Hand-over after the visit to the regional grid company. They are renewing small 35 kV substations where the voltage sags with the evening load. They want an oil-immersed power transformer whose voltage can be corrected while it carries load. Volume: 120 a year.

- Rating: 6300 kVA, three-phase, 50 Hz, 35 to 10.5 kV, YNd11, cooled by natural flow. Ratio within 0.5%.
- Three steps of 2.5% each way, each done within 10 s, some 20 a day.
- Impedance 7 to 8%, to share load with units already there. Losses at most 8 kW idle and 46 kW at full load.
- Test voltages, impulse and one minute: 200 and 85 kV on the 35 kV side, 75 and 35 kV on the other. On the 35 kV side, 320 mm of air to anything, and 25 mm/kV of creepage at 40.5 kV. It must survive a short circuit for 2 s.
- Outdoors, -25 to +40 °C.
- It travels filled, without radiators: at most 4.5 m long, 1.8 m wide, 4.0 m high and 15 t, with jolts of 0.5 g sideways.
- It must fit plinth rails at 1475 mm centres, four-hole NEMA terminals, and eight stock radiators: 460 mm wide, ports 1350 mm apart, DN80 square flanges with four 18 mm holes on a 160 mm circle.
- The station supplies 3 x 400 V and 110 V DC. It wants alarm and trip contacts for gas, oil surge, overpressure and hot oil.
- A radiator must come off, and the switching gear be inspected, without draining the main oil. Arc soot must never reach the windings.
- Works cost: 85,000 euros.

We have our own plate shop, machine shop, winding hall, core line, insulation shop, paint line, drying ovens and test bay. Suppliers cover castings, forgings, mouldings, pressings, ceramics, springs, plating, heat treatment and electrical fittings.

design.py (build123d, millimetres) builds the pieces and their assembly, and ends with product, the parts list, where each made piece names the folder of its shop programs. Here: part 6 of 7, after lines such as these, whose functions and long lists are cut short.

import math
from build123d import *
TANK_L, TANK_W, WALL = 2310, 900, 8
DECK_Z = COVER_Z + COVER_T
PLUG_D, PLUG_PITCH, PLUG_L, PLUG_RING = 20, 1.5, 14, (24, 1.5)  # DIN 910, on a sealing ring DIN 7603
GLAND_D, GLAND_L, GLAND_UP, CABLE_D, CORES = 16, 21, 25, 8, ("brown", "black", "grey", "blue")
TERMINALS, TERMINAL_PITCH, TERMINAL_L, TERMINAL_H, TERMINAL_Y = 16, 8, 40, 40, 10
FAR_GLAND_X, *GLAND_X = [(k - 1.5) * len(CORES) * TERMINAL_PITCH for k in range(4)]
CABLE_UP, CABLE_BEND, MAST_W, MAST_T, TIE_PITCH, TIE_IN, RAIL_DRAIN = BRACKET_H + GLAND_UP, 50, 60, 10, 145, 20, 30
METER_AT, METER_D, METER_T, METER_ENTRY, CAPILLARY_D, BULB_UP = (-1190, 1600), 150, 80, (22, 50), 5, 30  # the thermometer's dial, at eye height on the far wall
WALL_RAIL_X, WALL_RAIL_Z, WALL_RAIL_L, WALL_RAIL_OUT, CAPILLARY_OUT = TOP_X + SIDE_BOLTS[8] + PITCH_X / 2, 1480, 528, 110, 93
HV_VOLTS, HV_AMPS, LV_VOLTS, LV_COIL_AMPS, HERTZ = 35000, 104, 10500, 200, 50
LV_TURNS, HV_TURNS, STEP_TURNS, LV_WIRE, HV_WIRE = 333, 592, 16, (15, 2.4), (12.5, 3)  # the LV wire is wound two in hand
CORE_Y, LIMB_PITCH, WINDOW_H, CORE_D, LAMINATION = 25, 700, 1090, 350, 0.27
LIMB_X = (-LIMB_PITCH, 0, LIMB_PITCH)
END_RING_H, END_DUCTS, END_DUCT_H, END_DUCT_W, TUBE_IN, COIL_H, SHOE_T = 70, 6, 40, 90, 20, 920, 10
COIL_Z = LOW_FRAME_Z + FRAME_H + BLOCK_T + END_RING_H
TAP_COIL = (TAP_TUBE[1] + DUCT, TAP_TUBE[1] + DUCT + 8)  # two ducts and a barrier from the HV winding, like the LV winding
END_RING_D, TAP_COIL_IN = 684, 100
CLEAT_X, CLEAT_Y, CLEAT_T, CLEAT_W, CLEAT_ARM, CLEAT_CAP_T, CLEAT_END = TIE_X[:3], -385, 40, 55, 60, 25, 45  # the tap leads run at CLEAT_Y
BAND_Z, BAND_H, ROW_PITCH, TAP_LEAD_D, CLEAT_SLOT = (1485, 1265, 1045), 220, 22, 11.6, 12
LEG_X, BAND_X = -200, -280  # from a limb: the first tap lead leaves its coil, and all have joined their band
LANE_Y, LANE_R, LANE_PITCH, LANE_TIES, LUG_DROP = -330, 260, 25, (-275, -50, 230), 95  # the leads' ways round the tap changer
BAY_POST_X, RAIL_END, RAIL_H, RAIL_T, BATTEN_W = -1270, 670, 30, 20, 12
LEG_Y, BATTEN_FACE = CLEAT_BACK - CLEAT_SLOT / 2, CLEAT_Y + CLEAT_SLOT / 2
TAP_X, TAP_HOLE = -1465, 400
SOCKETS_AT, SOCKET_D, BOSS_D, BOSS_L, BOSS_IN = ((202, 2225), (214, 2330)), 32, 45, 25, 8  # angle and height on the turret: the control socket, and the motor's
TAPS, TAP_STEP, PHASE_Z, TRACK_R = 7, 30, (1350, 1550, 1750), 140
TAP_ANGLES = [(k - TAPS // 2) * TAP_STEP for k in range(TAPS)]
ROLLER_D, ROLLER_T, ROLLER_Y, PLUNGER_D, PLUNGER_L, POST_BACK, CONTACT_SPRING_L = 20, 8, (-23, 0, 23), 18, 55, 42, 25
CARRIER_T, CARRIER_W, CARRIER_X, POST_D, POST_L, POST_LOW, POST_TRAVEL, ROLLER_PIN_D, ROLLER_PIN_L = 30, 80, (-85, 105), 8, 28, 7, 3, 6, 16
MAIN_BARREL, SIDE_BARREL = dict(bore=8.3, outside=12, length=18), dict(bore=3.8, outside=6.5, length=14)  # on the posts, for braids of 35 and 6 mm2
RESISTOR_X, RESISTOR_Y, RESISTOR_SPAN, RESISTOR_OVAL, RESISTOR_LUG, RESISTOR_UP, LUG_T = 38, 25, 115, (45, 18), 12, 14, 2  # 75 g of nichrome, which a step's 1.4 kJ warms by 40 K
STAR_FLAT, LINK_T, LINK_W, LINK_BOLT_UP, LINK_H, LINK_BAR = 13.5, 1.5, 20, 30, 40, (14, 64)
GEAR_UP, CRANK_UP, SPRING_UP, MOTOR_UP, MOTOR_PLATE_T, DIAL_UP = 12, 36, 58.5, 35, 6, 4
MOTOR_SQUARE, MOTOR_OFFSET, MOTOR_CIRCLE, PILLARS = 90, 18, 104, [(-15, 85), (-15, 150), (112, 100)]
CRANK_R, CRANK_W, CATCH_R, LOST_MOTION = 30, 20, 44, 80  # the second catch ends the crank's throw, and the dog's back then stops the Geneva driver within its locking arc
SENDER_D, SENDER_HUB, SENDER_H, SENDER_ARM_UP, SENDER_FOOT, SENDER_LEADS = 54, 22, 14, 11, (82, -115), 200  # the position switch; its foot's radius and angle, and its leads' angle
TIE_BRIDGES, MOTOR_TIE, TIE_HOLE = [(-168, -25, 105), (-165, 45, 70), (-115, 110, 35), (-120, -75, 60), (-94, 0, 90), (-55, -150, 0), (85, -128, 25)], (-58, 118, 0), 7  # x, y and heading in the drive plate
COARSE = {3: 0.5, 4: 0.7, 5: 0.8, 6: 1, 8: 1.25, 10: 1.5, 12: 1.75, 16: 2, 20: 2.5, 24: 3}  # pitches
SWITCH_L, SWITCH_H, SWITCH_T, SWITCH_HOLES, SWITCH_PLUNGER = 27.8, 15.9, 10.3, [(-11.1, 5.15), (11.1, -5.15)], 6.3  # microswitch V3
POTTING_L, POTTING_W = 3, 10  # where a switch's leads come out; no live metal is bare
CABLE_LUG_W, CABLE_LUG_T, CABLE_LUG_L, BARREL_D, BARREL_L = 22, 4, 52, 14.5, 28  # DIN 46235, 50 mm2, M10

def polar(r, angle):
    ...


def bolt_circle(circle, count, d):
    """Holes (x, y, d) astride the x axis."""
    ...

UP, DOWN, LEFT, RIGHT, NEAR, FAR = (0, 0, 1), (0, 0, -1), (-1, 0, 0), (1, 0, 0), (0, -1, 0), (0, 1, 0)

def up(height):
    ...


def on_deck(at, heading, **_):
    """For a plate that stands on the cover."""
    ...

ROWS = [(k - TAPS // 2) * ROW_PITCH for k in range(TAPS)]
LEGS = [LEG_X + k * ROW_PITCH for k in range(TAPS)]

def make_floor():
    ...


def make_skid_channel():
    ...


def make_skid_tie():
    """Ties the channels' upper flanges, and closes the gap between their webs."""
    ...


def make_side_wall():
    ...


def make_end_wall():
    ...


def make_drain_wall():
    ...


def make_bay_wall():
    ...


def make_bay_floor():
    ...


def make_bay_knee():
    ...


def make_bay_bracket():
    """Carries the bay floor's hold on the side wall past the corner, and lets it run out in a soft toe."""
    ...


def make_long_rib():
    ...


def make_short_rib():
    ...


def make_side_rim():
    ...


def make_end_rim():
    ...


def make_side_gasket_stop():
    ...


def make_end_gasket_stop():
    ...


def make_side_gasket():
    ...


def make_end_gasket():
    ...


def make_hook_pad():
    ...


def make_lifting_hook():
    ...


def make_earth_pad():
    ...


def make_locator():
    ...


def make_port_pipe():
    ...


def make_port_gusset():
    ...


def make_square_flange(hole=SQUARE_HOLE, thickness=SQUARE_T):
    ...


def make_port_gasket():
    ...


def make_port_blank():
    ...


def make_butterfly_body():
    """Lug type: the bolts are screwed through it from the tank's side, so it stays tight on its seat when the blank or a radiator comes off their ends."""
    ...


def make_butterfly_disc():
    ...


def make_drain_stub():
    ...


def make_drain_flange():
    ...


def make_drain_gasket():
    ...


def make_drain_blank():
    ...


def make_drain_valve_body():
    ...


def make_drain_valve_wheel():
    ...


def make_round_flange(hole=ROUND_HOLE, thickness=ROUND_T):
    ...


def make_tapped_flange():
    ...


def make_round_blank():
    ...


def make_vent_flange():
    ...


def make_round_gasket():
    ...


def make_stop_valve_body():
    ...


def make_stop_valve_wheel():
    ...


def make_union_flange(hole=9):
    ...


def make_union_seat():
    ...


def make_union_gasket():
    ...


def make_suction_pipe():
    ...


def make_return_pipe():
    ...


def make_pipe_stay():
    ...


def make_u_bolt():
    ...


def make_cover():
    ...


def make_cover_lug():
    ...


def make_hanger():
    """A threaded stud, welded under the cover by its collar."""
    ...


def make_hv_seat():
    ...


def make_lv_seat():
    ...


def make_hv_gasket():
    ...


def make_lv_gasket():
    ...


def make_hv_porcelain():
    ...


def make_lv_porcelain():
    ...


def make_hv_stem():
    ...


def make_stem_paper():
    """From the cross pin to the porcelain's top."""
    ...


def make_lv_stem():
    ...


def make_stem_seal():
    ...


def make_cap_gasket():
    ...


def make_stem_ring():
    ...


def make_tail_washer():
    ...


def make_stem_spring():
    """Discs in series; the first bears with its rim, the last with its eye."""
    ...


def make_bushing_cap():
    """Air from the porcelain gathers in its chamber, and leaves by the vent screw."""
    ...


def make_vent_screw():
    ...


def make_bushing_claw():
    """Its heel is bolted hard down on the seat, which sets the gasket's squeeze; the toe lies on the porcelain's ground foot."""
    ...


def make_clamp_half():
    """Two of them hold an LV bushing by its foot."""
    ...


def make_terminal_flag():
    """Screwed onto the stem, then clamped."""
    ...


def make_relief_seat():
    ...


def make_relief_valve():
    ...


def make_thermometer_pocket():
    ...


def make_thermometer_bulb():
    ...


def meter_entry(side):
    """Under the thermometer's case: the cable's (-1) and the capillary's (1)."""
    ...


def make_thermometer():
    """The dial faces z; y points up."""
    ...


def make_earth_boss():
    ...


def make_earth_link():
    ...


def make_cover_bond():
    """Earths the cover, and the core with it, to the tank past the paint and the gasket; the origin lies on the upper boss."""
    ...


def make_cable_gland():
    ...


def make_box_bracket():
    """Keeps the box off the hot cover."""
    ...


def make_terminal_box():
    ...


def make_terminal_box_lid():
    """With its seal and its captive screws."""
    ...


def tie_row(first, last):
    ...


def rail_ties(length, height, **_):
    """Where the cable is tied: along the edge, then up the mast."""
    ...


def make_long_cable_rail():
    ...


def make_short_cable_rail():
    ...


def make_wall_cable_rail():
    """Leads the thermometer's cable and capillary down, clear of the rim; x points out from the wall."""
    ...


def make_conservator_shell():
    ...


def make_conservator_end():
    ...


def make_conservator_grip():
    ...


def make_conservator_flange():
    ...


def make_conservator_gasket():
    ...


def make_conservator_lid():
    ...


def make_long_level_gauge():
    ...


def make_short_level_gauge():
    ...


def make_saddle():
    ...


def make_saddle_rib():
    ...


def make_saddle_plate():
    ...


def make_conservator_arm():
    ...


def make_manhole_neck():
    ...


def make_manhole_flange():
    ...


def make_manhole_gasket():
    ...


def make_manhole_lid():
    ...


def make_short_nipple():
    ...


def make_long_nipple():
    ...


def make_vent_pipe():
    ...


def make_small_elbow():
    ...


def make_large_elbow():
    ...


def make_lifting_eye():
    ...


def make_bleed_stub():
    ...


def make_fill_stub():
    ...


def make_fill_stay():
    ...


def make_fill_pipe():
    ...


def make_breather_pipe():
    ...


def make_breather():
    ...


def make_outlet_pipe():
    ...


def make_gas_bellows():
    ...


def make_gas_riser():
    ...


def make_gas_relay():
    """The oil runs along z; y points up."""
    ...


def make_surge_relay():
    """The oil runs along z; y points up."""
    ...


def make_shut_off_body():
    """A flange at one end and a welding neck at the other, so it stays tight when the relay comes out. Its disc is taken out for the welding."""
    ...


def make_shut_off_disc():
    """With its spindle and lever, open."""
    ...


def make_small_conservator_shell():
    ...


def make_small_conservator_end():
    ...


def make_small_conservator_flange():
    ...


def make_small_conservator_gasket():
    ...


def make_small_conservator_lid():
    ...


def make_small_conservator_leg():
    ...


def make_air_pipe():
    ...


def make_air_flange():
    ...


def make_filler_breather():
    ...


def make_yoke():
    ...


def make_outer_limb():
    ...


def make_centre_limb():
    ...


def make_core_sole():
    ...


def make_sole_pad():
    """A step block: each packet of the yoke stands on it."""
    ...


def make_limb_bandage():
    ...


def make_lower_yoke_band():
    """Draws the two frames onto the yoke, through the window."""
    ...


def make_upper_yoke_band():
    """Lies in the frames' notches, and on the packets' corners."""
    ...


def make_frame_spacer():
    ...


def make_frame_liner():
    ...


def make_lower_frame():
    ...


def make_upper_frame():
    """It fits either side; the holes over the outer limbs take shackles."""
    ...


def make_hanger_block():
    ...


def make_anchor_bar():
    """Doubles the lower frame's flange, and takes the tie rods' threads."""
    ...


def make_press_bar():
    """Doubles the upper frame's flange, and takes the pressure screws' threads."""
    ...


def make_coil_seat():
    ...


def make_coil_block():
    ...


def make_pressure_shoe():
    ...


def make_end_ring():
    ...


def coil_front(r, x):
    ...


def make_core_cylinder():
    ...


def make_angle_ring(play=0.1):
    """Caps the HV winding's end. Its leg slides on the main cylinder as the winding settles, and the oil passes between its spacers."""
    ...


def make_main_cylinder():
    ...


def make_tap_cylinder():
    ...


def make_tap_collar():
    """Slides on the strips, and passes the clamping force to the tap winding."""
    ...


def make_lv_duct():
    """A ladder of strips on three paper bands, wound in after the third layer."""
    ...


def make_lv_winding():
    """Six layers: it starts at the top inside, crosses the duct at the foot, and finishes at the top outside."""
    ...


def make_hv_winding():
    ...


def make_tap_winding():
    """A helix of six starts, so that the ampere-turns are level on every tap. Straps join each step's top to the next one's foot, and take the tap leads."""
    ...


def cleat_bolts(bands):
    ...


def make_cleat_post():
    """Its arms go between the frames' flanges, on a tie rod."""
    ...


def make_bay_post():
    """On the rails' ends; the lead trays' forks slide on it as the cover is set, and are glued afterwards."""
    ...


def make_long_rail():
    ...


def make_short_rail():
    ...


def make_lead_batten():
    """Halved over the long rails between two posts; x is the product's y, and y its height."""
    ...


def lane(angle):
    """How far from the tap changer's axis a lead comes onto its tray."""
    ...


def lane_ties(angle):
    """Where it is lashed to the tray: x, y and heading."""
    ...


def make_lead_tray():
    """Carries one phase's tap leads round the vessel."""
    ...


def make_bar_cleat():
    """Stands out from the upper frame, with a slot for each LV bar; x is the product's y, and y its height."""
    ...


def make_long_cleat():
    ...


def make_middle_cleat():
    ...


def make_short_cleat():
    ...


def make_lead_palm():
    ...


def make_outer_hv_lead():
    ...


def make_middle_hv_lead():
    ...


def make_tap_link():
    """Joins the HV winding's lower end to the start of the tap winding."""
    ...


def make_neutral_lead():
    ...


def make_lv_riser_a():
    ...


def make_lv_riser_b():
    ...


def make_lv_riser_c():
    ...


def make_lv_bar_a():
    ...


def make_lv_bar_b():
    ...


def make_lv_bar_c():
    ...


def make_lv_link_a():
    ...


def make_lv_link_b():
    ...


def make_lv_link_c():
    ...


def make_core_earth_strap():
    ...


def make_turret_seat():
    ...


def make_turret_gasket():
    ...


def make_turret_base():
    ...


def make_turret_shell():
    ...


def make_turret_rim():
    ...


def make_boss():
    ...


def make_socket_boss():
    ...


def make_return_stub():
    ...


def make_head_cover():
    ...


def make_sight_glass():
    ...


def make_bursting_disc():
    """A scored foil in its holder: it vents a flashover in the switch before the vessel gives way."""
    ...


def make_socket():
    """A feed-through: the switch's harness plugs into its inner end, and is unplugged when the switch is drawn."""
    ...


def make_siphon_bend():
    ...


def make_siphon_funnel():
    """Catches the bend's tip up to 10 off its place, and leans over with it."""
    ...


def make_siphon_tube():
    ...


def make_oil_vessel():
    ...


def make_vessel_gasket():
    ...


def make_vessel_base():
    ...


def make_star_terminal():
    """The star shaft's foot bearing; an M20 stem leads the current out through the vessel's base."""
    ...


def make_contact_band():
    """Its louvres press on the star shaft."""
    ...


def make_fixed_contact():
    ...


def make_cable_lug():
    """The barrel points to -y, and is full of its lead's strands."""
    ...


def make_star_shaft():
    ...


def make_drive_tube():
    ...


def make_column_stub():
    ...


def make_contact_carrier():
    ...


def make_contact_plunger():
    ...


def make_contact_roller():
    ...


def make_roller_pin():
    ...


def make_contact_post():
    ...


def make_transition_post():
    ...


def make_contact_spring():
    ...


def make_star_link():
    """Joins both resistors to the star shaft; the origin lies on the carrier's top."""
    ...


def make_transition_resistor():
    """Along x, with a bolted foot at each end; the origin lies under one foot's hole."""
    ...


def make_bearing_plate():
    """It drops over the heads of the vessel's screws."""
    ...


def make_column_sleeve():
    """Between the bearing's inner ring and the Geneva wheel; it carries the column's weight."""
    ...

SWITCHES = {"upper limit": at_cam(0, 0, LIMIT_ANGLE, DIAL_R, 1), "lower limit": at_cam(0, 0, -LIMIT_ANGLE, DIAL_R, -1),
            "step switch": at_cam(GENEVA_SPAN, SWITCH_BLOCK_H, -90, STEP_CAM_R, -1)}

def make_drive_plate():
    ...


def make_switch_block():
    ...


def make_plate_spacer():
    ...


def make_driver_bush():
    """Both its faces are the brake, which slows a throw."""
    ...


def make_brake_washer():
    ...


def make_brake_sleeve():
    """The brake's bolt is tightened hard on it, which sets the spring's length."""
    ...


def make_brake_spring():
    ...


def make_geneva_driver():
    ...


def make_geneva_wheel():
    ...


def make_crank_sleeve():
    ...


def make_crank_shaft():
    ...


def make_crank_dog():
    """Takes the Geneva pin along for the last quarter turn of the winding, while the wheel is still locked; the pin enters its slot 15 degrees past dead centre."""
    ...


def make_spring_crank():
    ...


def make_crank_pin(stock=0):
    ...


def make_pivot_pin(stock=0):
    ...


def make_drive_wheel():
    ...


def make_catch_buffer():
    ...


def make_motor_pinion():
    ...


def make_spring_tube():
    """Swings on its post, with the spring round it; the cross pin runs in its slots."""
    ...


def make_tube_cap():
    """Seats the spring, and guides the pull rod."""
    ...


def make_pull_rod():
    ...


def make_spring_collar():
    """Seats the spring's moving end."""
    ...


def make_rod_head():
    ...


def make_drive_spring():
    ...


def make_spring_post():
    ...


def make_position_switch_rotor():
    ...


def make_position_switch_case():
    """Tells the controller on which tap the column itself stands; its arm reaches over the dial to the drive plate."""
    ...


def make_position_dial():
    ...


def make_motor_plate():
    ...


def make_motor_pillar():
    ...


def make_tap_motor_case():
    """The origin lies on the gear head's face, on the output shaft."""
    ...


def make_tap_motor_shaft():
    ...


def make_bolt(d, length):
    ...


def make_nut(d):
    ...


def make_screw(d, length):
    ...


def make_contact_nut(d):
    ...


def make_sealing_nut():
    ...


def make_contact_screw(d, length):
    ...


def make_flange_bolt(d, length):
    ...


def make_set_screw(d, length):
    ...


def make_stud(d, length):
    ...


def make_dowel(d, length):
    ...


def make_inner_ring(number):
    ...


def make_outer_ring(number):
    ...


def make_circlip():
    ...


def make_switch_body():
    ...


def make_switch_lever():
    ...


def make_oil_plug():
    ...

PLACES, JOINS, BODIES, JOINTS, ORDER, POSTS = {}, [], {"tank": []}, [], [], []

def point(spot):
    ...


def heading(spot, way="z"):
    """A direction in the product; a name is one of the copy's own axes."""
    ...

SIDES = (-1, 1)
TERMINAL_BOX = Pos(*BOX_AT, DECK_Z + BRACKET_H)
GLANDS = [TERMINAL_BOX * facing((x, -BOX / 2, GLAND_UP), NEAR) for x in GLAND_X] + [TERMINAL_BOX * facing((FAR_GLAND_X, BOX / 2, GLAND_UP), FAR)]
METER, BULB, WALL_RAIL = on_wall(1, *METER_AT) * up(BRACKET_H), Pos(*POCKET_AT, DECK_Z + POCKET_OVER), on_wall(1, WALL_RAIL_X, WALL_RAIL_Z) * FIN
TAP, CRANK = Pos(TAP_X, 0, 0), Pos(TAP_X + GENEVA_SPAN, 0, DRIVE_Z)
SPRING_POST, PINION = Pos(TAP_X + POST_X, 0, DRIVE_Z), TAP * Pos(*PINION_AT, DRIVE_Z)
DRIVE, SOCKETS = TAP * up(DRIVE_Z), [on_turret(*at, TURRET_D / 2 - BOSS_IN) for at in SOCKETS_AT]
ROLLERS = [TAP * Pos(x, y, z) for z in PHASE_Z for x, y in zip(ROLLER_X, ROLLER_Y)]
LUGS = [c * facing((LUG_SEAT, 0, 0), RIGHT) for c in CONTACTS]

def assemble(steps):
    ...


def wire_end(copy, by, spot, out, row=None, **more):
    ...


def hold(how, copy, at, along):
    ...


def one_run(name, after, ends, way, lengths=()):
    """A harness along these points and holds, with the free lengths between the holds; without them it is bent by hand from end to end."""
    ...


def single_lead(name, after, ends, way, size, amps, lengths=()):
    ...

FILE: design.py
def tap_lead(phase, tap):
    """From its tap over the rails to its row in the cleats, along the coils, and over a tray to its contact; the ties are lashings of glass cord."""
    number, angle, limb, row = (2 - phase) * TAPS + tap, TAP_ANGLES[tap], LIMB_X[phase], BAND_Z[phase] + ROWS[tap]
    z = COIL_Z + COIL_H / 2 + (tap - TAPS // 2) * (COIL_H - 2 * TAP_COIL_IN - HV_WIRE[0]) / (TAPS - 1)
    sense, low, lug = 1 if z < row else -1, PHASE_Z[2 - phase] - LUG_DROP, LUGS[number] * up(BARREL_D / 2)
    x, lane_x, strap = limb + LEGS[::sense][tap], TAP_X + lane(angle), HV_WIRE[1] * (0 < tap < TAPS - 1)
    start, (near, side) = Pos(limb + LEGS[tap], CORE_Y + coil_front(TAP_COIL[1] + strap, LEGS[tap]), z), polar(LANE_R, angle)
    way = [point(start * Pos(-15, -30))] * (start.position.X - x > 3 * ROW_PITCH) + [[x, LEG_Y, z]] * (abs(row - z) > 5 * TAP_LEAD_D)
    way += [hold("tie", f"Long rail-{k + 1}", (x, LEG_Y, h), (0, 0, sense)) for k, h in enumerate(cleat_bolts(BAND_Z[1:])) if min(z, row) + 1.5 * RAIL_H < h < max(z, row) - 1.5 * RAIL_H][::-sense]
    way += [[x, LEG_Y, row], [limb + BAND_X, CLEAT_Y, row]]
    for k in range(phase, -1, -1):
        way += [hold("tie", f"Lead batten-{k + 1}", (LIMB_X[k], CLEAT_Y, row), LEFT)] * (k < phase) + [hold("by", f"Cleat post-{k + 1}", (CLEAT_X[k], CLEAT_Y, row), LEFT)]
    way += [hold("by", "Bay post-1", (BAY_POST_X, CLEAT_Y, row), LEFT)] * (lane_x < BAY_POST_X) + [[lane_x, CLEAT_Y, row], [lane_x, LANE_Y, low]]
    ties = [hold("tie", f"Lead tray-{3 - phase}", (TAP_X + u, v, low), (*polar(1, along), 0)) for u, v, along in lane_ties(angle)]
    way += ties[:2] + [[lane_x, side, low]] * (tap > 0) + ties[2:] + [[TAP_X + near, side, low]] * (angle > 0) + [point(lug * Pos(0, -LUG_DROP))]
    ends = [wire_end(f"Tap winding-{phase + 1}", "solder", start, tuple((Vector(way[0]) - start.position).normalized()), after=f"Tap link-{phase + 1}"),
            wire_end(f"Fixed contact-{number + 1}", "ring M10", lug * Pos(0, -CABLE_LUG_L), DOWN, "z", drawn=f"Cable lug-{number + 1}")]
    return single_lead(f"Tap {'ABC'[phase]}{tap + 1}", f"Cable lug-{number + 1}", ends, way, "50 mm2 brown", HV_AMPS)  # wrapped in crepe paper, and brazed to its tap


def braid(deck, k):
    """Lets a plunger slide: from its post's barrel, the middle one's goes to the star shaft, an outer one's to its resistor's foot."""
    top, name, post, y = TAP * up(PHASE_Z[deck] + CARRIER_T / 2), f"Braid {'CBA'[deck]}{k + 1}", POSTS[3 * deck + k], ROLLER_Y[k]
    foot, star = ROLLERS[3 * deck + k] * Pos(-POST_BACK, 0, POST_L - POST_LOW), f"Contact screw M8x20-{deck + 1}"
    crimp = (SIDE_BARREL if y else MAIN_BARREL)["length"] - 3
    if y:
        side, size, amps, loop = k - 1, 6, 5, 135  # it carries up to 160 A, but only for some 30 ms a step
        end = wire_end(f"Contact screw M5x16-{4 * deck + k // 2 + 1}", "ring M5", top * Pos(RESISTOR_X, side * RESISTOR_Y, LUG_T), (0, side, 0), UP)
        via = [foot * up(30), top * Pos(70, side * 60, 35), top * Pos(RESISTOR_X, side * 60, 4)]
    else:
        size, amps, loop = 35, HV_AMPS, 245
        end = wire_end(star, "ring M8", top * Pos(-STAR_FLAT - LINK_T, 0, LINK_BOLT_UP), FAR, LEFT)
        via = [foot * up(65), top * Pos(40, 55, 65), top * Pos(-STAR_FLAT - LINK_T - 4.5, 55, LINK_BOLT_UP)]
    way = [hold("by", post, point(foot * up(crimp)), UP), *map(point, via)]
    return single_lead(name, star, [wire_end(post, "weld", foot, UP), end], way, f"{size} mm2 flex PTFE white", amps, [crimp - 1, loop])


def on_plate(x, y, z=5):
    return point(DRIVE * Pos(x, y, z))


def plate_tie(copy, z, x, y, angle):
    return hold("tie", copy, on_plate(x, y, z), (*polar(1, angle), 0))


def motor_harness():
    """400 V has its own socket, with a plug of another size."""
    ends = {"socket": wire_end("Motor socket-1", "M17 4", SOCKETS[1], "-z"),
            "motor": wire_end("Tap motor case-1", "lead", PINION * Pos(1 - MOTOR_SQUARE / 2, MOTOR_OFFSET, MOTOR_UP + 90), LEFT, UP)}
    wires = [[net, f"socket.{k + 1}", f"motor.{k + 1}", f"0.75 mm2 PTFE 600 V {colour}", amps]
             for k, (net, colour, amps) in enumerate((("U", "brown", 0.2), ("V", "black", 0.2), ("W", "grey", 0.2), ("PE", "green-yellow", 0)))]
    holds = {f"t{k + 1}": plate_tie("Drive plate-1", 2.5, *tie) for k, tie in enumerate(TIE_BRIDGES[:3])} | {"t4": plate_tie("Motor plate-1", MOTOR_UP + MOTOR_PLATE_T + 2.5, *MOTOR_TIE)}
    via = ["socket", 195, on_plate(-115, -65, 125), on_plate(-158, -44, 60), on_plate(-164, -42, 18), "t1", 78, on_plate(-176, 0), "t2", 90, "t3", 85, on_plate(-85, 118, MOTOR_UP + MOTOR_PLATE_T), "t4", 130, on_plate(-30, 112, 115), "motor"]
    return {"name": "Motor", "after": "Motor socket-1", "ends": ends, "holds": holds, "runs": [{"via": via, "cover": "white sleeve"}], "wires": wires}


def control_harness():
    """From the control socket to the three switches, and to the position switch's common and seven contacts."""
    ends = {"socket": wire_end("Control socket-1", "M23 16", SOCKETS[0], "-z"),
            "position": wire_end("Position switch case-1", "lead", DRIVE * Rot(0, 0, SENDER_LEADS) * Pos(SENDER_D / 2, 0, SENDER_H), "x", "y")}
    leads = []
    for k, (name, spot) in enumerate(SWITCHES.items()):
        ends[name] = wire_end(f"Switch body-{k + 1}", "lead", DRIVE * spot * Pos(0, -SWITCH_H / 2 - POTTING_L, SWITCH_T / 2), "-y", "x")
        leads += [(f"{name} {side}", f"{name}.{pin}", "0.75 mm2 PTFE 600 V red") for pin, side in enumerate(("in", "out"), 1)]
    leads += [(net, f"position.{k + 1}", "0.5 mm2 PTFE 600 V white") for k, net in enumerate(["position common", *(f"position {tap + 1}" for tap in range(TAPS))])]
    wires = [[net, f"socket.{k + 1}", pin, size, 0.1] for k, (net, pin, size) in enumerate(leads)]
    holds = {f"t{k + 1}": plate_tie("Drive plate-1", 2.5 if k else 4, *tie) for k, tie in enumerate(TIE_BRIDGES[3:])}
    runs = [["socket", 175, on_plate(-105, -55, 42), on_plate(-95, -85, 38), on_plate(-115, -115, 24), on_plate(-135, -103, 8), "t1", 85, "t2", 110, on_plate(-95, 55), on_plate(-90, 78), "upper limit"],
            ["t1", 70, on_plate(-103, -62), on_plate(-86, -74), "lower limit"], ["t1", 130, on_plate(-85, -35, 22), "position"],
            ["t1", 145, on_plate(-103, -64, 12), on_plate(-90, -90, 8), on_plate(-88, -135), "t3", 145, "t4", 65, "step switch"]]
    return {"name": "Control", "after": "Control socket-1", "ends": ends, "holds": holds, "runs": runs, "wires": wires}


def contact_cable(contacts):
    nets = [f"{contact} {side}" for contact in contacts for side in ("in", "out")]
    return {"kind": "4x1.5 silicone cable", "d": CABLE_D, "from": "a", "to": "b", "cores": [[net, str(n + 1), str(n + 1), colour, 0.5] for n, (net, colour) in enumerate(zip(nets, CORES))]}


def relay_cable(k, unit, gland, contacts, lengths, rail=None, sizes=None):
    """From a unit's two contacts down its rail, through the box's k-th gland, to four terminals; lengths are the free ones off the rail."""
    way, entry = [point(gland * up(GLAND_L + CABLE_BEND))], GLANDS[k]
    if rail:
        frame, (level, upright), bow = on_deck(**sizes), rail_ties(**sizes), CABLE_BEND * (1 - math.sqrt(0.5))
        way += [point(frame * Pos(sizes["length"], gland.position.Z - DECK_Z)), *[hold("tie", rail, point(frame * Pos(*tie)), DOWN) for tie in upright[::-1]]]
        way += [point(frame * Pos(sizes["length"] - bow, CABLE_UP + bow)), *[hold("tie", rail, point(frame * Pos(*tie)), heading(frame, "-x")) for tie in level[::-1]]]
        way += [point(frame * Pos((entry.position.X - sizes["at"][0]) / heading(frame, "x")[0], CABLE_UP))]
        down, along = ([round(math.dist(*pair)) for pair in zip(row, row[1:])] for row in (upright, level))
        lengths = [lengths[0], *down, math.ceil(2 * TIE_IN + math.pi / 2 * CABLE_BEND), *along, *lengths[1:]]
    else:
        way += [point(entry * up(GLAND_L + 3 * CABLE_BEND))]
    way += [hold("by", f"Cable gland-{k + 1}", point(entry * up(GLAND_L / 2)), FAR)]
    ends = [wire_end(unit + "-1", "lead", gland * up(GLAND_L), "z"),
            wire_end("Terminal box-1", "ferrule", TERMINAL_BOX * Pos(GLAND_X[k], TERMINAL_Y - TERMINAL_L / 2, GLAND_UP), NEAR, RIGHT, pitch=TERMINAL_PITCH)]
    return {**one_run(unit, "@terminal box", ends, way, lengths), "cables": [contact_cable(contacts)]}


def thermometer_lines():
    """The cable from the box's far gland runs down the wall rail's edge to the dial, and the capillary from the bulb down its side."""
    ties = tie_row(TIE_IN, WALL_RAIL_L - TIE_IN)
    spans = [round(b - a) for a, b in zip(ties, ties[1:])]

    def from_dial(side, by, across):
        entry, rail = METER * meter_entry(side) * up(GLAND_L), WALL_RAIL * Pos(*across)
        way = [point(entry * up(2 * CABLE_BEND)), point(rail * Pos(0, -CABLE_BEND)), *[hold("tie", "Wall cable rail-1", point(rail * Pos(0, z)), UP) for z in ties]]
        return wire_end("Thermometer-1", by, entry, "z"), way + [point(rail * Pos(0, DECK_Z + CABLE_UP - WALL_RAIL_Z))]

    dial, way = from_dial(-1, "lead", (WALL_RAIL_OUT + CABLE_D / 2, 0, 0))
    box = wire_end("Terminal box-1", "ferrule", TERMINAL_BOX * Pos(FAR_GLAND_X, TERMINAL_Y + TERMINAL_L / 2, GLAND_UP), FAR, RIGHT, pitch=TERMINAL_PITCH)
    cable = one_run("Thermometer", "@terminal box", [dial, box], way + [hold("by", "Cable gland-4", point(GLANDS[3] * up(GLAND_L / 2)), NEAR)], [435, *spans, 315, 56])
    dial, way = from_dial(1, "fitting", (CAPILLARY_OUT, 0, -(WALL + CAPILLARY_D) / 2))
    tube = one_run("Capillary", "@terminal box", [dial, wire_end("Thermometer bulb-1", "fitting", BULB * up(BULB_UP), UP)], way + [point(BULB * up(BULB_UP + CABLE_BEND))], [480, *spans, 390])
    return [{**cable, "cables": [contact_cable(("oil hot trip", "oil hot alarm"))]}, {**tube, "cables": [{"kind": "grey armoured capillary hose 5x1", "d": CAPILLARY_D, "from": "a", "to": "b"}]}]


def copies(piece, shape):
    return [spot * shape for spot in PLACES[piece]]


if __name__ == "__main__":
    assemble(ORDER)
    assembly = Compound(children=[
        *copies("Skid channel", make_skid_channel()),  # Skid channel
        *copies("Floor", make_floor()),  # Floor
        *copies("Skid tie", make_skid_tie()),  # Skid tie
        *copies("Locator", make_locator()),  # Locator
        *copies("End wall", make_end_wall()),  # End wall
        *copies("Drain wall", make_drain_wall()),  # Drain wall
        *copies("Bay floor", make_bay_floor()),  # Bay floor
        *copies("Bay knee", make_bay_knee()),  # Bay knee
        *copies("Bay wall", make_bay_wall()),  # Bay wall
        *copies("Side wall", make_side_wall()),  # Side wall
        *copies("Bay bracket", make_bay_bracket()),  # Bay bracket
        *copies("Side rim", make_side_rim()),  # Side rim
        *copies("End rim", make_end_rim()),  # End rim
        *copies("Side gasket stop", make_side_gasket_stop()),  # Side gasket stop
        *copies("End gasket stop", make_end_gasket_stop()),  # End gasket stop
        *copies("Long rib", make_long_rib()),  # Long rib
        *copies("Short rib", make_short_rib()),  # Short rib
        *copies("Hook pad", make_hook_pad()),  # Hook pad
        *copies("Lifting hook", make_lifting_hook()),  # Lifting hook
        *copies("Earth pad", make_earth_pad()),  # Earth pad
        *copies("Port pipe", make_port_pipe()),  # Port pipe
        *copies("Port gusset", make_port_gusset()),  # Port gusset
        *copies("Square flange", make_square_flange()),  # Square flange
        *copies("Pipe stay", make_pipe_stay()),  # Pipe stay
        *copies("Drain stub", make_drain_stub()),  # Drain stub
        *copies("Drain flange", make_drain_flange()),  # Drain flange
        *copies("Conservator arm", make_conservator_arm()),  # Conservator arm
        *copies("Saddle plate", make_saddle_plate()),  # Saddle plate
        *copies("Port gasket", make_port_gasket()),  # Port gasket
        *copies("Butterfly body", make_butterfly_body()),  # Butterfly body
        *copies("Butterfly disc", make_butterfly_disc()),  # Butterfly disc
        *copies("Port blank", make_port_blank()),  # Port blank
        *copies("Drain gasket", make_drain_gasket()),  # Drain gasket
        *copies("Drain valve body", make_drain_valve_body()),  # Drain valve body
        *copies("Drain valve wheel", make_drain_valve_wheel()),  # Drain valve wheel
        *copies("Drain blank", make_drain_blank()),  # Drain blank
        *copies("Oil plug", make_oil_plug()),  # Oil plug
        *copies("Side gasket", make_side_gasket()),  # Side gasket
        *copies("End gasket", make_end_gasket()),  # End gasket
        *copies("Yoke", make_yoke()),  # Yoke
        *copies("Centre limb", make_centre_limb()),  # Centre limb
        *copies("Outer limb", make_outer_limb()),  # Outer limb
        *copies("Frame liner", make_frame_liner()),  # Frame liner
        *copies("Lower frame", make_lower_frame()),  # Lower frame
        *copies("Anchor bar", make_anchor_bar()),  # Anchor bar
        *copies("Frame spacer", make_frame_spacer()),  # Frame spacer
        *copies("Lower yoke band", make_lower_yoke_band()),  # Lower yoke band
        *copies("Upper yoke band", make_upper_yoke_band()),  # Upper yoke band
        *copies("Limb bandage", make_limb_bandage()),  # Limb bandage
        *copies("Coil seat", make_coil_seat()),  # Coil seat
        *copies("Sole pad", make_sole_pad()),  # Sole pad
        *copies("Core sole", make_core_sole()),  # Core sole
        *copies("Coil block", make_coil_block()),  # Coil block
        *copies("End ring", make_end_ring()),  # End ring
        *copies("Core cylinder", make_core_cylinder()),  # Core cylinder
        *copies("LV winding", make_lv_winding()),  # LV winding
        *copies("LV duct", make_lv_duct()),  # LV duct
        *copies("Main cylinder", make_main_cylinder()),  # Main cylinder
        *copies("HV winding", make_hv_winding()),  # HV winding
        *copies("Angle ring", make_angle_ring()),  # Angle ring
        *copies("Tap cylinder", make_tap_cylinder()),  # Tap cylinder
        *copies("Tap winding", make_tap_winding()),  # Tap winding
        *copies("Tap collar", make_tap_collar()),  # Tap collar
        *copies("Tap link", make_tap_link()),  # Tap link
        *copies("Pressure shoe", make_pressure_shoe()),  # Pressure shoe
        *copies("Upper frame", make_upper_frame()),  # Upper frame
        *copies("Press bar", make_press_bar()),  # Press bar
        *copies("Hanger block", make_hanger_block()),  # Hanger block
        *copies("Cleat post", make_cleat_post()),  # Cleat post
        *copies("Cover", make_cover()),  # Cover
        *copies("Cover lug", make_cover_lug()),  # Cover lug
        *copies("Hanger", make_hanger()),  # Hanger
        *copies("HV seat", make_hv_seat()),  # HV seat
        *copies("LV seat", make_lv_seat()),  # LV seat
        *copies("Turret seat", make_turret_seat()),  # Turret seat
        *copies("Relief seat", make_relief_seat()),  # Relief seat
        *copies("Thermometer pocket", make_thermometer_pocket()),  # Thermometer pocket
        *copies("Earth boss", make_earth_boss()),  # Earth boss
        *copies("Gas riser", make_gas_riser()),  # Gas riser
        *copies("Large elbow", make_large_elbow()),  # Large elbow
        *copies("Gas bellows", make_gas_bellows()),  # Gas bellows
        *copies("HV gasket", make_hv_gasket()),  # HV gasket
        *copies("HV porcelain", make_hv_porcelain()),  # HV porcelain
        *copies("Bushing claw", make_bushing_claw()),  # Bushing claw
        *copies("Clamp half", make_clamp_half()),  # Clamp half
        *copies("HV stem", make_hv_stem()),  # HV stem
        *copies("Stem paper", make_stem_paper()),  # Stem paper
        *copies("Tail washer", make_tail_washer()),  # Tail washer
        *copies("Stem spring", make_stem_spring()),  # Stem spring
        *copies("Stem seal", make_stem_seal()),  # Stem seal
        *copies("Bushing cap", make_bushing_cap()),  # Bushing cap
        *copies("Cap gasket", make_cap_gasket()),  # Cap gasket
        *copies("Stem ring", make_stem_ring()),  # Stem ring
        *copies("Vent screw", make_vent_screw()),  # Vent screw
        *copies("Terminal flag", make_terminal_flag()),  # Terminal flag

        *copies("LV gasket", make_lv_gasket()),  # LV gasket
        *copies("LV porcelain", make_lv_porcelain()),  # LV porcelain
        *copies("LV stem", make_lv_stem()),  # LV stem
        *copies("Earth link", make_earth_link()),  # Earth link
        *copies("Cover bond", make_cover_bond()),  # Cover bond
        *copies("Relief valve", make_relief_valve()),  # Relief valve
        *copies("Thermometer", make_thermometer()),  # Thermometer
        *copies("Thermometer bulb", make_thermometer_bulb()),  # Thermometer bulb
        *copies("Turret base", make_turret_base()),  # Turret base
        *copies("Turret shell", make_turret_shell()),  # Turret shell
        *copies("Turret rim", make_turret_rim()),  # Turret rim
        *copies("Boss", make_boss()),  # Boss
        *copies("Socket boss", make_socket_boss()),  # Socket boss
        *copies("Return stub", make_return_stub()),  # Return stub
        *copies("Union flange", make_union_flange()),  # Union flange
        *copies("Union seat", make_union_seat()),  # Union seat
        *copies("Vessel gasket", make_vessel_gasket()),  # Vessel gasket
        *copies("Oil vessel", make_oil_vessel()),  # Oil vessel
        *copies("Fixed contact", make_fixed_contact()),  # Fixed contact
        *copies("Vessel base", make_vessel_base()),  # Vessel base
        *copies("Star terminal", make_star_terminal()),  # Star terminal
        *copies("Contact band", make_contact_band()),  # Contact band
        *copies("Star shaft", make_star_shaft()),  # Star shaft
        *copies("Contact carrier", make_contact_carrier()),  # Contact carrier
        *copies("Contact spring", make_contact_spring()),  # Contact spring
        *copies("Contact plunger", make_contact_plunger()),  # Contact plunger
        *copies("Contact post", make_contact_post()),  # Contact post
        *copies("Transition post", make_transition_post()),  # Transition post
        *copies("Contact roller", make_contact_roller()),  # Contact roller
        *copies("Roller pin", make_roller_pin()),  # Roller pin
        *copies("Star link", make_star_link()),  # Star link
        *copies("Transition resistor", make_transition_resistor()),  # Transition resistor
        *copies("Drive tube", make_drive_tube()),  # Drive tube
        *copies("Column stub", make_column_stub()),  # Column stub
        *copies("Column sleeve", make_column_sleeve()),  # Column sleeve
        *copies("Bearing plate", make_bearing_plate()),  # Bearing plate
        *copies("Driver bush", make_driver_bush()),  # Driver bush
        *copies("Geneva driver", make_geneva_driver()),  # Geneva driver
        *copies("Brake washer", make_brake_washer()),  # Brake washer
        *copies("Brake sleeve", make_brake_sleeve()),  # Brake sleeve
        *copies("Brake spring", make_brake_spring()),  # Brake spring
        *copies("Brake bolt", make_flange_bolt(10, 60)),  # Brake bolt
        *copies("Geneva wheel", make_geneva_wheel()),  # Geneva wheel
        *copies("Plate spacer", make_plate_spacer()),  # Plate spacer
        *copies("Drive plate", make_drive_plate()),  # Drive plate
        *copies("Crank sleeve", make_crank_sleeve()),  # Crank sleeve
        *copies("Circlip", make_circlip()),  # Circlip
        *copies("Spring post", make_spring_post()),  # Spring post
        *copies("Drive wheel", make_drive_wheel()),  # Drive wheel
        *copies("Catch buffer", make_catch_buffer()),  # Catch buffer
        *copies("Crank shaft", make_crank_shaft()),  # Crank shaft
        *copies("Crank dog", make_crank_dog()),  # Crank dog
        *copies("Spring crank", make_spring_crank()),  # Spring crank
        *copies("Crank pin", make_crank_pin()),  # Crank pin
        *copies("Pivot pin", make_pivot_pin()),  # Pivot pin
        *copies("Spring tube", make_spring_tube()),  # Spring tube
        *copies("Tube cap", make_tube_cap()),  # Tube cap
        *copies("Pull rod", make_pull_rod()),  # Pull rod
        *copies("Spring collar", make_spring_collar()),  # Spring collar
        *copies("Rod head", make_rod_head()),  # Rod head
        *copies("Drive spring", make_drive_spring()),  # Drive spring
        *copies("Position dial", make_position_dial()),  # Position dial
        *copies("Position switch case", make_position_switch_case()),  # Position switch case
        *copies("Position switch rotor", make_position_switch_rotor()),  # Position switch rotor
        *copies("Motor plate", make_motor_plate()),  # Motor plate
        *copies("Tap motor case", make_tap_motor_case()),  # Tap motor case
        *copies("Tap motor shaft", make_tap_motor_shaft()),  # Tap motor shaft
        *copies("Motor pinion", make_motor_pinion()),  # Motor pinion
        *copies("Motor pillar", make_motor_pillar()),  # Motor pillar
        *copies("Switch block", make_switch_block()),  # Switch block
        *copies("Switch body", make_switch_body()),  # Switch body
        *copies("Switch lever", make_switch_lever()),  # Switch lever
        *copies("Siphon tube", make_siphon_tube()),  # Siphon tube
        *copies("Siphon funnel", make_siphon_funnel()),  # Siphon funnel
        *copies("Turret gasket", make_turret_gasket()),  # Turret gasket
        *copies("Lead tray", make_lead_tray()),  # Lead tray
        *copies("Short rail", make_short_rail()),  # Short rail
        *copies("Long rail", make_long_rail()),  # Long rail
        *copies("Lead batten", make_lead_batten()),  # Lead batten
        *copies("Bay post", make_bay_post()),  # Bay post
        *copies("Bar cleat", make_bar_cleat()),  # Bar cleat
        *copies("Lead palm", make_lead_palm()),  # Lead palm
        *copies("Neutral lead", make_neutral_lead()),  # Neutral lead
        *copies("Outer HV lead", make_outer_hv_lead()),  # Outer HV lead
        *copies("Middle HV lead", make_middle_hv_lead()),  # Middle HV lead
        *copies("LV link C", make_lv_link_c()),  # LV link C
        *copies("LV link B", make_lv_link_b()),  # LV link B
        *copies("LV link A", make_lv_link_a()),  # LV link A
        *copies("LV bar A", make_lv_bar_a()),  # LV bar A
        *copies("LV bar B", make_lv_bar_b()),  # LV bar B
        *copies("LV bar C", make_lv_bar_c()),  # LV bar C
        *copies("LV riser A", make_lv_riser_a()),  # LV riser A
        *copies("LV riser B", make_lv_riser_b()),  # LV riser B
        *copies("LV riser C", make_lv_riser_c()),  # LV riser C
        *copies("Core earth strap", make_core_earth_strap()),  # Core earth strap
        *copies("Cable lug", make_cable_lug()),  # Cable lug
        *copies("Long cleat", make_long_cleat()),  # Long cleat
        *copies("Middle cleat", make_middle_cleat()),  # Middle cleat
        *copies("Short cleat", make_short_cleat()),  # Short cleat
        *copies("Control socket", make_socket()),  # Control socket
        *copies("Motor socket", make_socket()),  # Motor socket
        *copies("Bursting disc", make_bursting_disc()),  # Bursting disc
        *copies("Head cover", make_head_cover()),  # Head cover
        *copies("Siphon bend", make_siphon_bend()),  # Siphon bend
        *copies("Small elbow", make_small_elbow()),  # Small elbow
        *copies("Long nipple", make_long_nipple()),  # Long nipple
        *copies("Round flange", make_round_flange()),  # Round flange
        *copies("Sight glass", make_sight_glass()),  # Sight glass
        *copies("Small conservator shell", make_small_conservator_shell()),  # Small conservator shell
        *copies("Small conservator end", make_small_conservator_end()),  # Small conservator end
        *copies("Air pipe", make_air_pipe()),  # Air pipe
        *copies("Air flange", make_air_flange()),  # Air flange
        *copies("Small conservator flange", make_small_conservator_flange()),  # Small conservator flange
        *copies("Lifting eye", make_lifting_eye()),  # Lifting eye
        *copies("Small conservator leg", make_small_conservator_leg()),  # Small conservator leg
        *copies("Short nipple", make_short_nipple()),  # Short nipple
        *copies("Short level gauge", make_short_level_gauge()),  # Short level gauge
        *copies("Small conservator gasket", make_small_conservator_gasket()),  # Small conservator gasket
        *copies("Small conservator lid", make_small_conservator_lid()),  # Small conservator lid
        *copies("Filler breather", make_filler_breather()),  # Filler breather
        *copies("Round gasket", make_round_gasket()),  # Round gasket
        *copies("Surge relay", make_surge_relay()),  # Surge relay
        *copies("Shut-off body", make_shut_off_body()),  # Shut-off body
        *copies("Shut-off disc", make_shut_off_disc()),  # Shut-off disc
        *copies("Return pipe", make_return_pipe()),  # Return pipe
        *copies("Union gasket", make_union_gasket()),  # Union gasket
        *copies("U bolt", make_u_bolt()),  # U bolt
        *copies("Stop valve body", make_stop_valve_body()),  # Stop valve body
        *copies("Stop valve wheel", make_stop_valve_wheel()),  # Stop valve wheel
        *copies("Suction pipe", make_suction_pipe()),  # Suction pipe
        *copies("Conservator shell", make_conservator_shell()),  # Conservator shell
        *copies("Conservator end", make_conservator_end()),  # Conservator end
        *copies("Conservator grip", make_conservator_grip()),  # Conservator grip
        *copies("Conservator flange", make_conservator_flange()),  # Conservator flange
        *copies("Saddle", make_saddle()),  # Saddle
        *copies("Saddle rib", make_saddle_rib()),  # Saddle rib
        *copies("Bleed stub", make_bleed_stub()),  # Bleed stub
        *copies("Manhole neck", make_manhole_neck()),  # Manhole neck
        *copies("Manhole flange", make_manhole_flange()),  # Manhole flange
        *copies("Outlet pipe", make_outlet_pipe()),  # Outlet pipe
        *copies("Fill stay", make_fill_stay()),  # Fill stay
        *copies("Fill stub", make_fill_stub()),  # Fill stub
        *copies("Breather pipe", make_breather_pipe()),  # Breather pipe
        *copies("Manhole lid", make_manhole_lid()),  # Manhole lid
        *copies("Vent pipe", make_vent_pipe()),  # Vent pipe
        *copies("Vent flange", make_vent_flange()),  # Vent flange
        *copies("Manhole gasket", make_manhole_gasket()),  # Manhole gasket
        *copies("Conservator lid", make_conservator_lid()),  # Conservator lid
        *copies("Long level gauge", make_long_level_gauge()),  # Long level gauge
        *copies("Conservator gasket", make_conservator_gasket()),  # Conservator gasket
        *copies("Gas relay", make_gas_relay()),  # Gas relay
        *copies("Breather", make_breather()),  # Breather
        *copies("Fill pipe", make_fill_pipe()),  # Fill pipe
        *copies("Tapped flange", make_tapped_flange()),  # Tapped flange
        *copies("Round blank", make_round_blank()),  # Round blank
        *copies("Box bracket", make_box_bracket()),  # Box bracket
        *copies("Long cable rail", make_long_cable_rail()),  # Long cable rail
        *copies("Short cable rail", make_short_cable_rail()),  # Short cable rail
        *copies("Wall cable rail", make_wall_cable_rail()),  # Wall cable rail
        *copies("Terminal box", make_terminal_box()),  # Terminal box
        *copies("Terminal box lid", make_terminal_box_lid()),  # Terminal box lid
        *copies("Cable gland", make_cable_gland()),  # Cable gland
        *copies("Bolt M10x20", make_bolt(10, 20)),  # Bolt M10x20
        *copies("Bolt M10x25", make_bolt(10, 25)),  # Bolt M10x25
        *copies("Bolt M10x30", make_bolt(10, 30)),  # Bolt M10x30
        *copies("Bolt M10x50", make_bolt(10, 50)),  # Bolt M10x50
        *copies("Bolt M10x55", make_bolt(10, 55)),  # Bolt M10x55
        *copies("Bolt M12x25", make_bolt(12, 25)),  # Bolt M12x25
        *copies("Bolt M12x30", make_bolt(12, 30)),  # Bolt M12x30
        *copies("Bolt M12x60", make_bolt(12, 60)),  # Bolt M12x60
        *copies("Bolt M16x110", make_bolt(16, 110)),  # Bolt M16x110
        *copies("Bolt M16x30", make_bolt(16, 30)),  # Bolt M16x30
        *copies("Bolt M16x45", make_bolt(16, 45)),  # Bolt M16x45
        *copies("Bolt M16x50", make_bolt(16, 50)),  # Bolt M16x50
        *copies("Bolt M20x110", make_bolt(20, 110)),  # Bolt M20x110
        *copies("Bolt M20x380", make_bolt(20, 380)),  # Bolt M20x380
        *copies("Bolt M8x16", make_bolt(8, 16)),  # Bolt M8x16
        *copies("Bolt M8x20", make_bolt(8, 20)),  # Bolt M8x20
        *copies("Bolt M8x25", make_bolt(8, 25)),  # Bolt M8x25
        *copies("Brass nut M20", make_nut(20)),  # Brass nut M20
        *copies("Contact nut M10", make_contact_nut(10)),  # Contact nut M10
        *copies("Contact nut M20", make_contact_nut(20)),  # Contact nut M20
        *copies("Sealing nut M10", make_sealing_nut()),  # Sealing nut M10
        *copies("Contact screw M5x16", make_contact_screw(5, 16)),  # Contact screw M5x16
        *copies("Contact screw M8x20", make_contact_screw(8, 20)),  # Contact screw M8x20
        *copies("Dowel 10x35", make_dowel(10, 35)),  # Dowel 10x35
        *copies("Dowel 6x28", make_dowel(6, 28)),  # Dowel 6x28
        *copies("Dowel 6x40", make_dowel(6, 40)),  # Dowel 6x40
        *copies("Dowel 8x50", make_dowel(8, 50)),  # Dowel 8x50
        *copies("Dowel 8x80", make_dowel(8, 80)),  # Dowel 8x80
        *copies("Fibre bolt M10x100", make_flange_bolt(10, 100)),  # Fibre bolt M10x100
        *copies("Fibre bolt M10x50", make_flange_bolt(10, 50)),  # Fibre bolt M10x50
        *copies("Inner ring 6002", make_inner_ring(6002)),  # Inner ring 6002
        *copies("Inner ring 6005", make_inner_ring(6005)),  # Inner ring 6005
        *copies("Inner ring 6008", make_inner_ring(6008)),  # Inner ring 6008
        *copies("Nut M10", make_nut(10)),  # Nut M10
        *copies("Nut M12", make_nut(12)),  # Nut M12
        *copies("Nut M16", make_nut(16)),  # Nut M16
        *copies("Nut M20", make_nut(20)),  # Nut M20
        *copies("Nut M24", make_nut(24)),  # Nut M24
        *copies("Nut M6", make_nut(6)),  # Nut M6
        *copies("Outer ring 6002", make_outer_ring(6002)),  # Outer ring 6002
        *copies("Outer ring 6005", make_outer_ring(6005)),  # Outer ring 6005
        *copies("Outer ring 6008", make_outer_ring(6008)),  # Outer ring 6008
        *copies("Screw M3x16", make_screw(3, 16)),  # Screw M3x16
        *copies("Screw M3x40", make_screw(3, 40)),  # Screw M3x40
        *copies("Screw M5x12", make_screw(5, 12)),  # Screw M5x12
        *copies("Screw M5x16", make_screw(5, 16)),  # Screw M5x16
        *copies("Screw M5x20", make_screw(5, 20)),  # Screw M5x20
        *copies("Screw M6x16", make_screw(6, 16)),  # Screw M6x16
        *copies("Collar screw M6x25", make_contact_screw(6, 25)),  # Collar screw M6x25
        *copies("Screw M6x50", make_screw(6, 50)),  # Screw M6x50
        *copies("Screw M6x85", make_screw(6, 85)),  # Screw M6x85
        *copies("Screw M8x25", make_screw(8, 25)),  # Screw M8x25
        *copies("Set screw M4x8", make_set_screw(4, 8)),  # Set screw M4x8
        *copies("Stud M20x1270", make_stud(20, 1270)),  # Stud M20x1270
    ])

    GREY, RED, CREAM, STEEL, S355, NBR, COPPER = "#aab0aa paint", "#a8242e paint", "#d9d6bd paint", "mild steel S235", "structural steel S355", "rubber NBR", "copper ETP"

    def made(material, finish, names):
        return {name: {"folder": name.lower().replace(" ", "_"), "material": material, "finish": finish} for name in names.split(", ")}

    def bought(what, material, finish, grams, *threads):
        return {"bought": what, "material": material, "finish": finish, "grams": grams, **({"threads": list(threads)} if threads else {})}

    def thread(male, d, pitch, start, end):
        return {"male": male, "d": d, "pitch": pitch, "from": list(start), "to": list(end)}

    def shank(d, length):
        return thread(True, d, COARSE[d], (0, 0, 0), (0, 0, -length))

    def tapped(d, pitch, circle, *spans):
        return [thread(False, d, pitch, (x, y, a), (x, y, b)) for a, b in spans for x, y, _ in bolt_circle(circle, 4, d)]

    def valve(name, what, grams, bore, length, neck, stem, pitch, reach, **_):
        seat = bore / 2 + 2
        return {name + " body": bought(what, "cast iron", GREY, grams[0], thread(False, stem, pitch, (0, neck - 2, length / 2), (0, neck + 24, length / 2))),
                name + " wheel": bought(what, "cast iron", RED, grams[1], thread(True, stem, pitch, (0, seat, length / 2), (0, reach - 8, length / 2)))}

    def gauge(centres, grams):
        return bought(f"oil level gauge {centres} mm centres, M12, with its seals", "aluminium and clear pa6", "black", grams, *[thread(True, 12, 1.75, (0, s * centres / 2, 0), (0, s * centres / 2, -21)) for s in SIDES])

    def on_strut(x):
        return point(SPRING_POST * Pos(x, 0, SPRING_UP))

    def tap_change(tap, way):
        """The wheel takes up the lost motion and winds the spring; past dead centre it throws the crank over to the other catch."""
        caught = 360 * tap + way * LOST_MOTION
        return [{"move": {"tap drive": caught, "crank": -way * LOST_MOTION}, "seconds": 0.1, "steady": True},
                {"move": {"tap drive": caught + way * 180, "crank": -way * LOST_MOTION}, "seconds": 0.2, "steady": True},
                {"move": {"tap drive": caught + way * (360 - 2 * LOST_MOTION), "crank": way * LOST_MOTION}, "seconds": 0.2}]

    def oil_flow(start, end, bore, valve=None, opened=0):
        return {"of": "mineral oil", "bar": 0.5, "in": point(start), "out": point(end), "bore": bore, **({"open": {valve: opened}, "shut": {valve: 0}} if valve else {})}

    STANDARD = {"Bolt": "ISO4017", "Nut": "ISO4032", "Screw": "ISO4762", "Stud": "ROD", "Dowel": "ISO2338", "Set screw": "ISO4026", "Inner ring": "BEARING", "Outer ring": "BEARING"}
    PLUG_THREAD = thread(True, PLUG_D, PLUG_PITCH, (0, 0, 0), (0, 0, -PLUG_L))
    SOCKET_THREAD = thread(True, SOCKET_D, PLUG_PITCH, (0, 0, 0), (0, 0, -BOSS_L))
    BUTTERFLY = "transformer butterfly valve DN80, square flange 150, lugs tapped M16, nitrile-lined, with locking lever"
    SHUT_OFF = "tight-closing transformer butterfly valve DN20, flange and welding neck, with O-ring on its disc and locking lever"
    MOTOR = "sealed oil-proof low-speed synchronous gear motor 90 square, 400 V 40 W, gear 7.5:1, 15 rpm, 10 N m, with hand key socket and potted leads"
    SWITCH = "sealed lever microswitch V3, IP67, oil-proof, roller lever 25 mm, 5 A 250 V, with potted PTFE leads"
    SENDER = "sealed hollow-shaft rotary position switch, seven reed contacts 30 degrees apart, 110 V DC 0.1 A, with torque arm and leads"
    ENCLOSURE = "cast aluminium terminal box 160 x 160 x 70, IP66, with 16 rail terminals 4 mm2 and captive lid screws"
    pieces = {
        **made(STEEL, GREY, "Skid channel, Skid tie, Drain wall, Bay wall, Bay floor, Bay knee, Side rim, End rim, "
               "Side gasket stop, End gasket stop, Hook pad, Locator, Port pipe, Port gusset, Square flange, Port blank, Drain stub, Drain flange, Drain blank, "
               "Round flange, Tapped flange, Round blank, Union flange, Union seat, Cover, Cover lug, HV seat, LV seat, Relief seat, Thermometer pocket, "
               "Conservator shell, Conservator end, Conservator grip, Conservator flange, Conservator lid, Saddle, Saddle rib, Saddle plate, Conservator arm, "
               "Manhole neck, Manhole flange, Manhole lid, Short nipple, Long nipple, Vent pipe, Vent flange, Lifting eye, Bleed stub, Fill stub, Fill stay, Fill pipe, Breather pipe, "
               "Outlet pipe, Gas riser, Small conservator shell, Small conservator end, Small conservator flange, Small conservator lid, Small conservator leg, "
               "Air pipe, Air flange, Turret seat, Turret base, Turret shell, Turret rim, Boss, Socket boss, Return stub, Head cover, Siphon bend, Box bracket"),
        **made(S355, GREY, "Floor, Side wall, End wall, Long rib, Short rib, Bay bracket, Lifting hook, Suction pipe, Return pipe, Pipe stay, Hanger, Long cable rail, Short cable rail, Wall cable rail"),
        **made("stainless steel 304", "stainless steel", "Earth pad, Earth boss"),
        **made(NBR, "black rubber", "Side gasket, End gasket, Port gasket, Drain gasket, Round gasket, Union gasket, HV gasket, LV gasket, Stem seal, "
               "Conservator gasket, Manhole gasket, Small conservator gasket, Turret gasket, Vessel gasket, Cap gasket, Siphon funnel, Catch buffer"),
        **made("porcelain", "#1d1517 glaze", "HV porcelain, LV porcelain"),
        **made(COPPER, "tin", "HV stem, LV stem, Earth link, Cover bond"),
        **made("brass CC754S", "tin", "Terminal flag"),
        **made("brass C360", "nickel", "Bushing cap"),
        **made("aluminium 6061-T6", "aluminium", "Bushing claw, Clamp half"),
        **made("grain-oriented electrical steel", "dark grey steel", "Yoke, Outer limb, Centre limb"),
        **made(STEEL, CREAM, "Core sole, Pressure shoe, Frame spacer"),
        **made(S355, CREAM, "Lower frame, Anchor bar, Upper frame, Press bar, Hanger block"),
        **made("pressboard", "#b98f55 card", "Frame liner"),
        **made("laminated pressboard", "#b98f55 card", "Sole pad, End ring, Cleat post, Bay post, Lead batten, Lead tray, Bar cleat, Long cleat, Middle cleat, Short cleat"),
        **made("densified wood", "beech", "Coil seat, Coil block"),
        **made("insulation winding", "#b98f55 card", "Core cylinder, LV duct, Main cylinder, Angle ring, Tap cylinder, Tap collar, Stem paper"),
        **made("copper winding", "copper", "LV winding, HV winding, Tap winding"),
        **made(COPPER, "copper", "Lead palm, Outer HV lead, Middle HV lead, Neutral lead, LV riser A, LV riser B, LV riser C, LV bar A, LV bar B, LV bar C, "
               "Core earth strap, Tap link, Star link"),
        **made(COPPER, "silver", "Star shaft"),
        **made("copper CuCr1Zr", "silver", "Fixed contact, Roller pin, Contact post, Transition post"),
        **made("insulation winding", "#a9a65c plastic", "Oil vessel, Lower yoke band, Upper yoke band, Limb bandage"),
        **made("filament-wound GRP", "#a9a65c plastic", "Drive tube, Siphon tube"),
        **made("G10 laminate", "#a9a65c plastic", "Tail washer, Vessel base, Contact carrier, Switch block, Long rail, Short rail"),
        **made("brass C360", "brass", "Contact plunger"),
        **made("tungsten-copper contact", "copper", "Contact roller"),
        **made("bronze CuSn12", "bronze", "Star terminal, Driver bush, Tube cap, Spring collar, Rod head"),
        **made("spring steel", "steel", "Contact spring, Drive spring, Brake spring"),
        **made(STEEL, "steel", "Bearing plate, Column sleeve, Drive plate, Plate spacer, Motor plate, Motor pillar, Spring tube"),
        **made("steel C45", "steel", "Column stub, Geneva driver, Crank sleeve, Crank shaft, Spring crank, Drive wheel, Motor pinion, Spring post, Pull rod, Brake sleeve"),
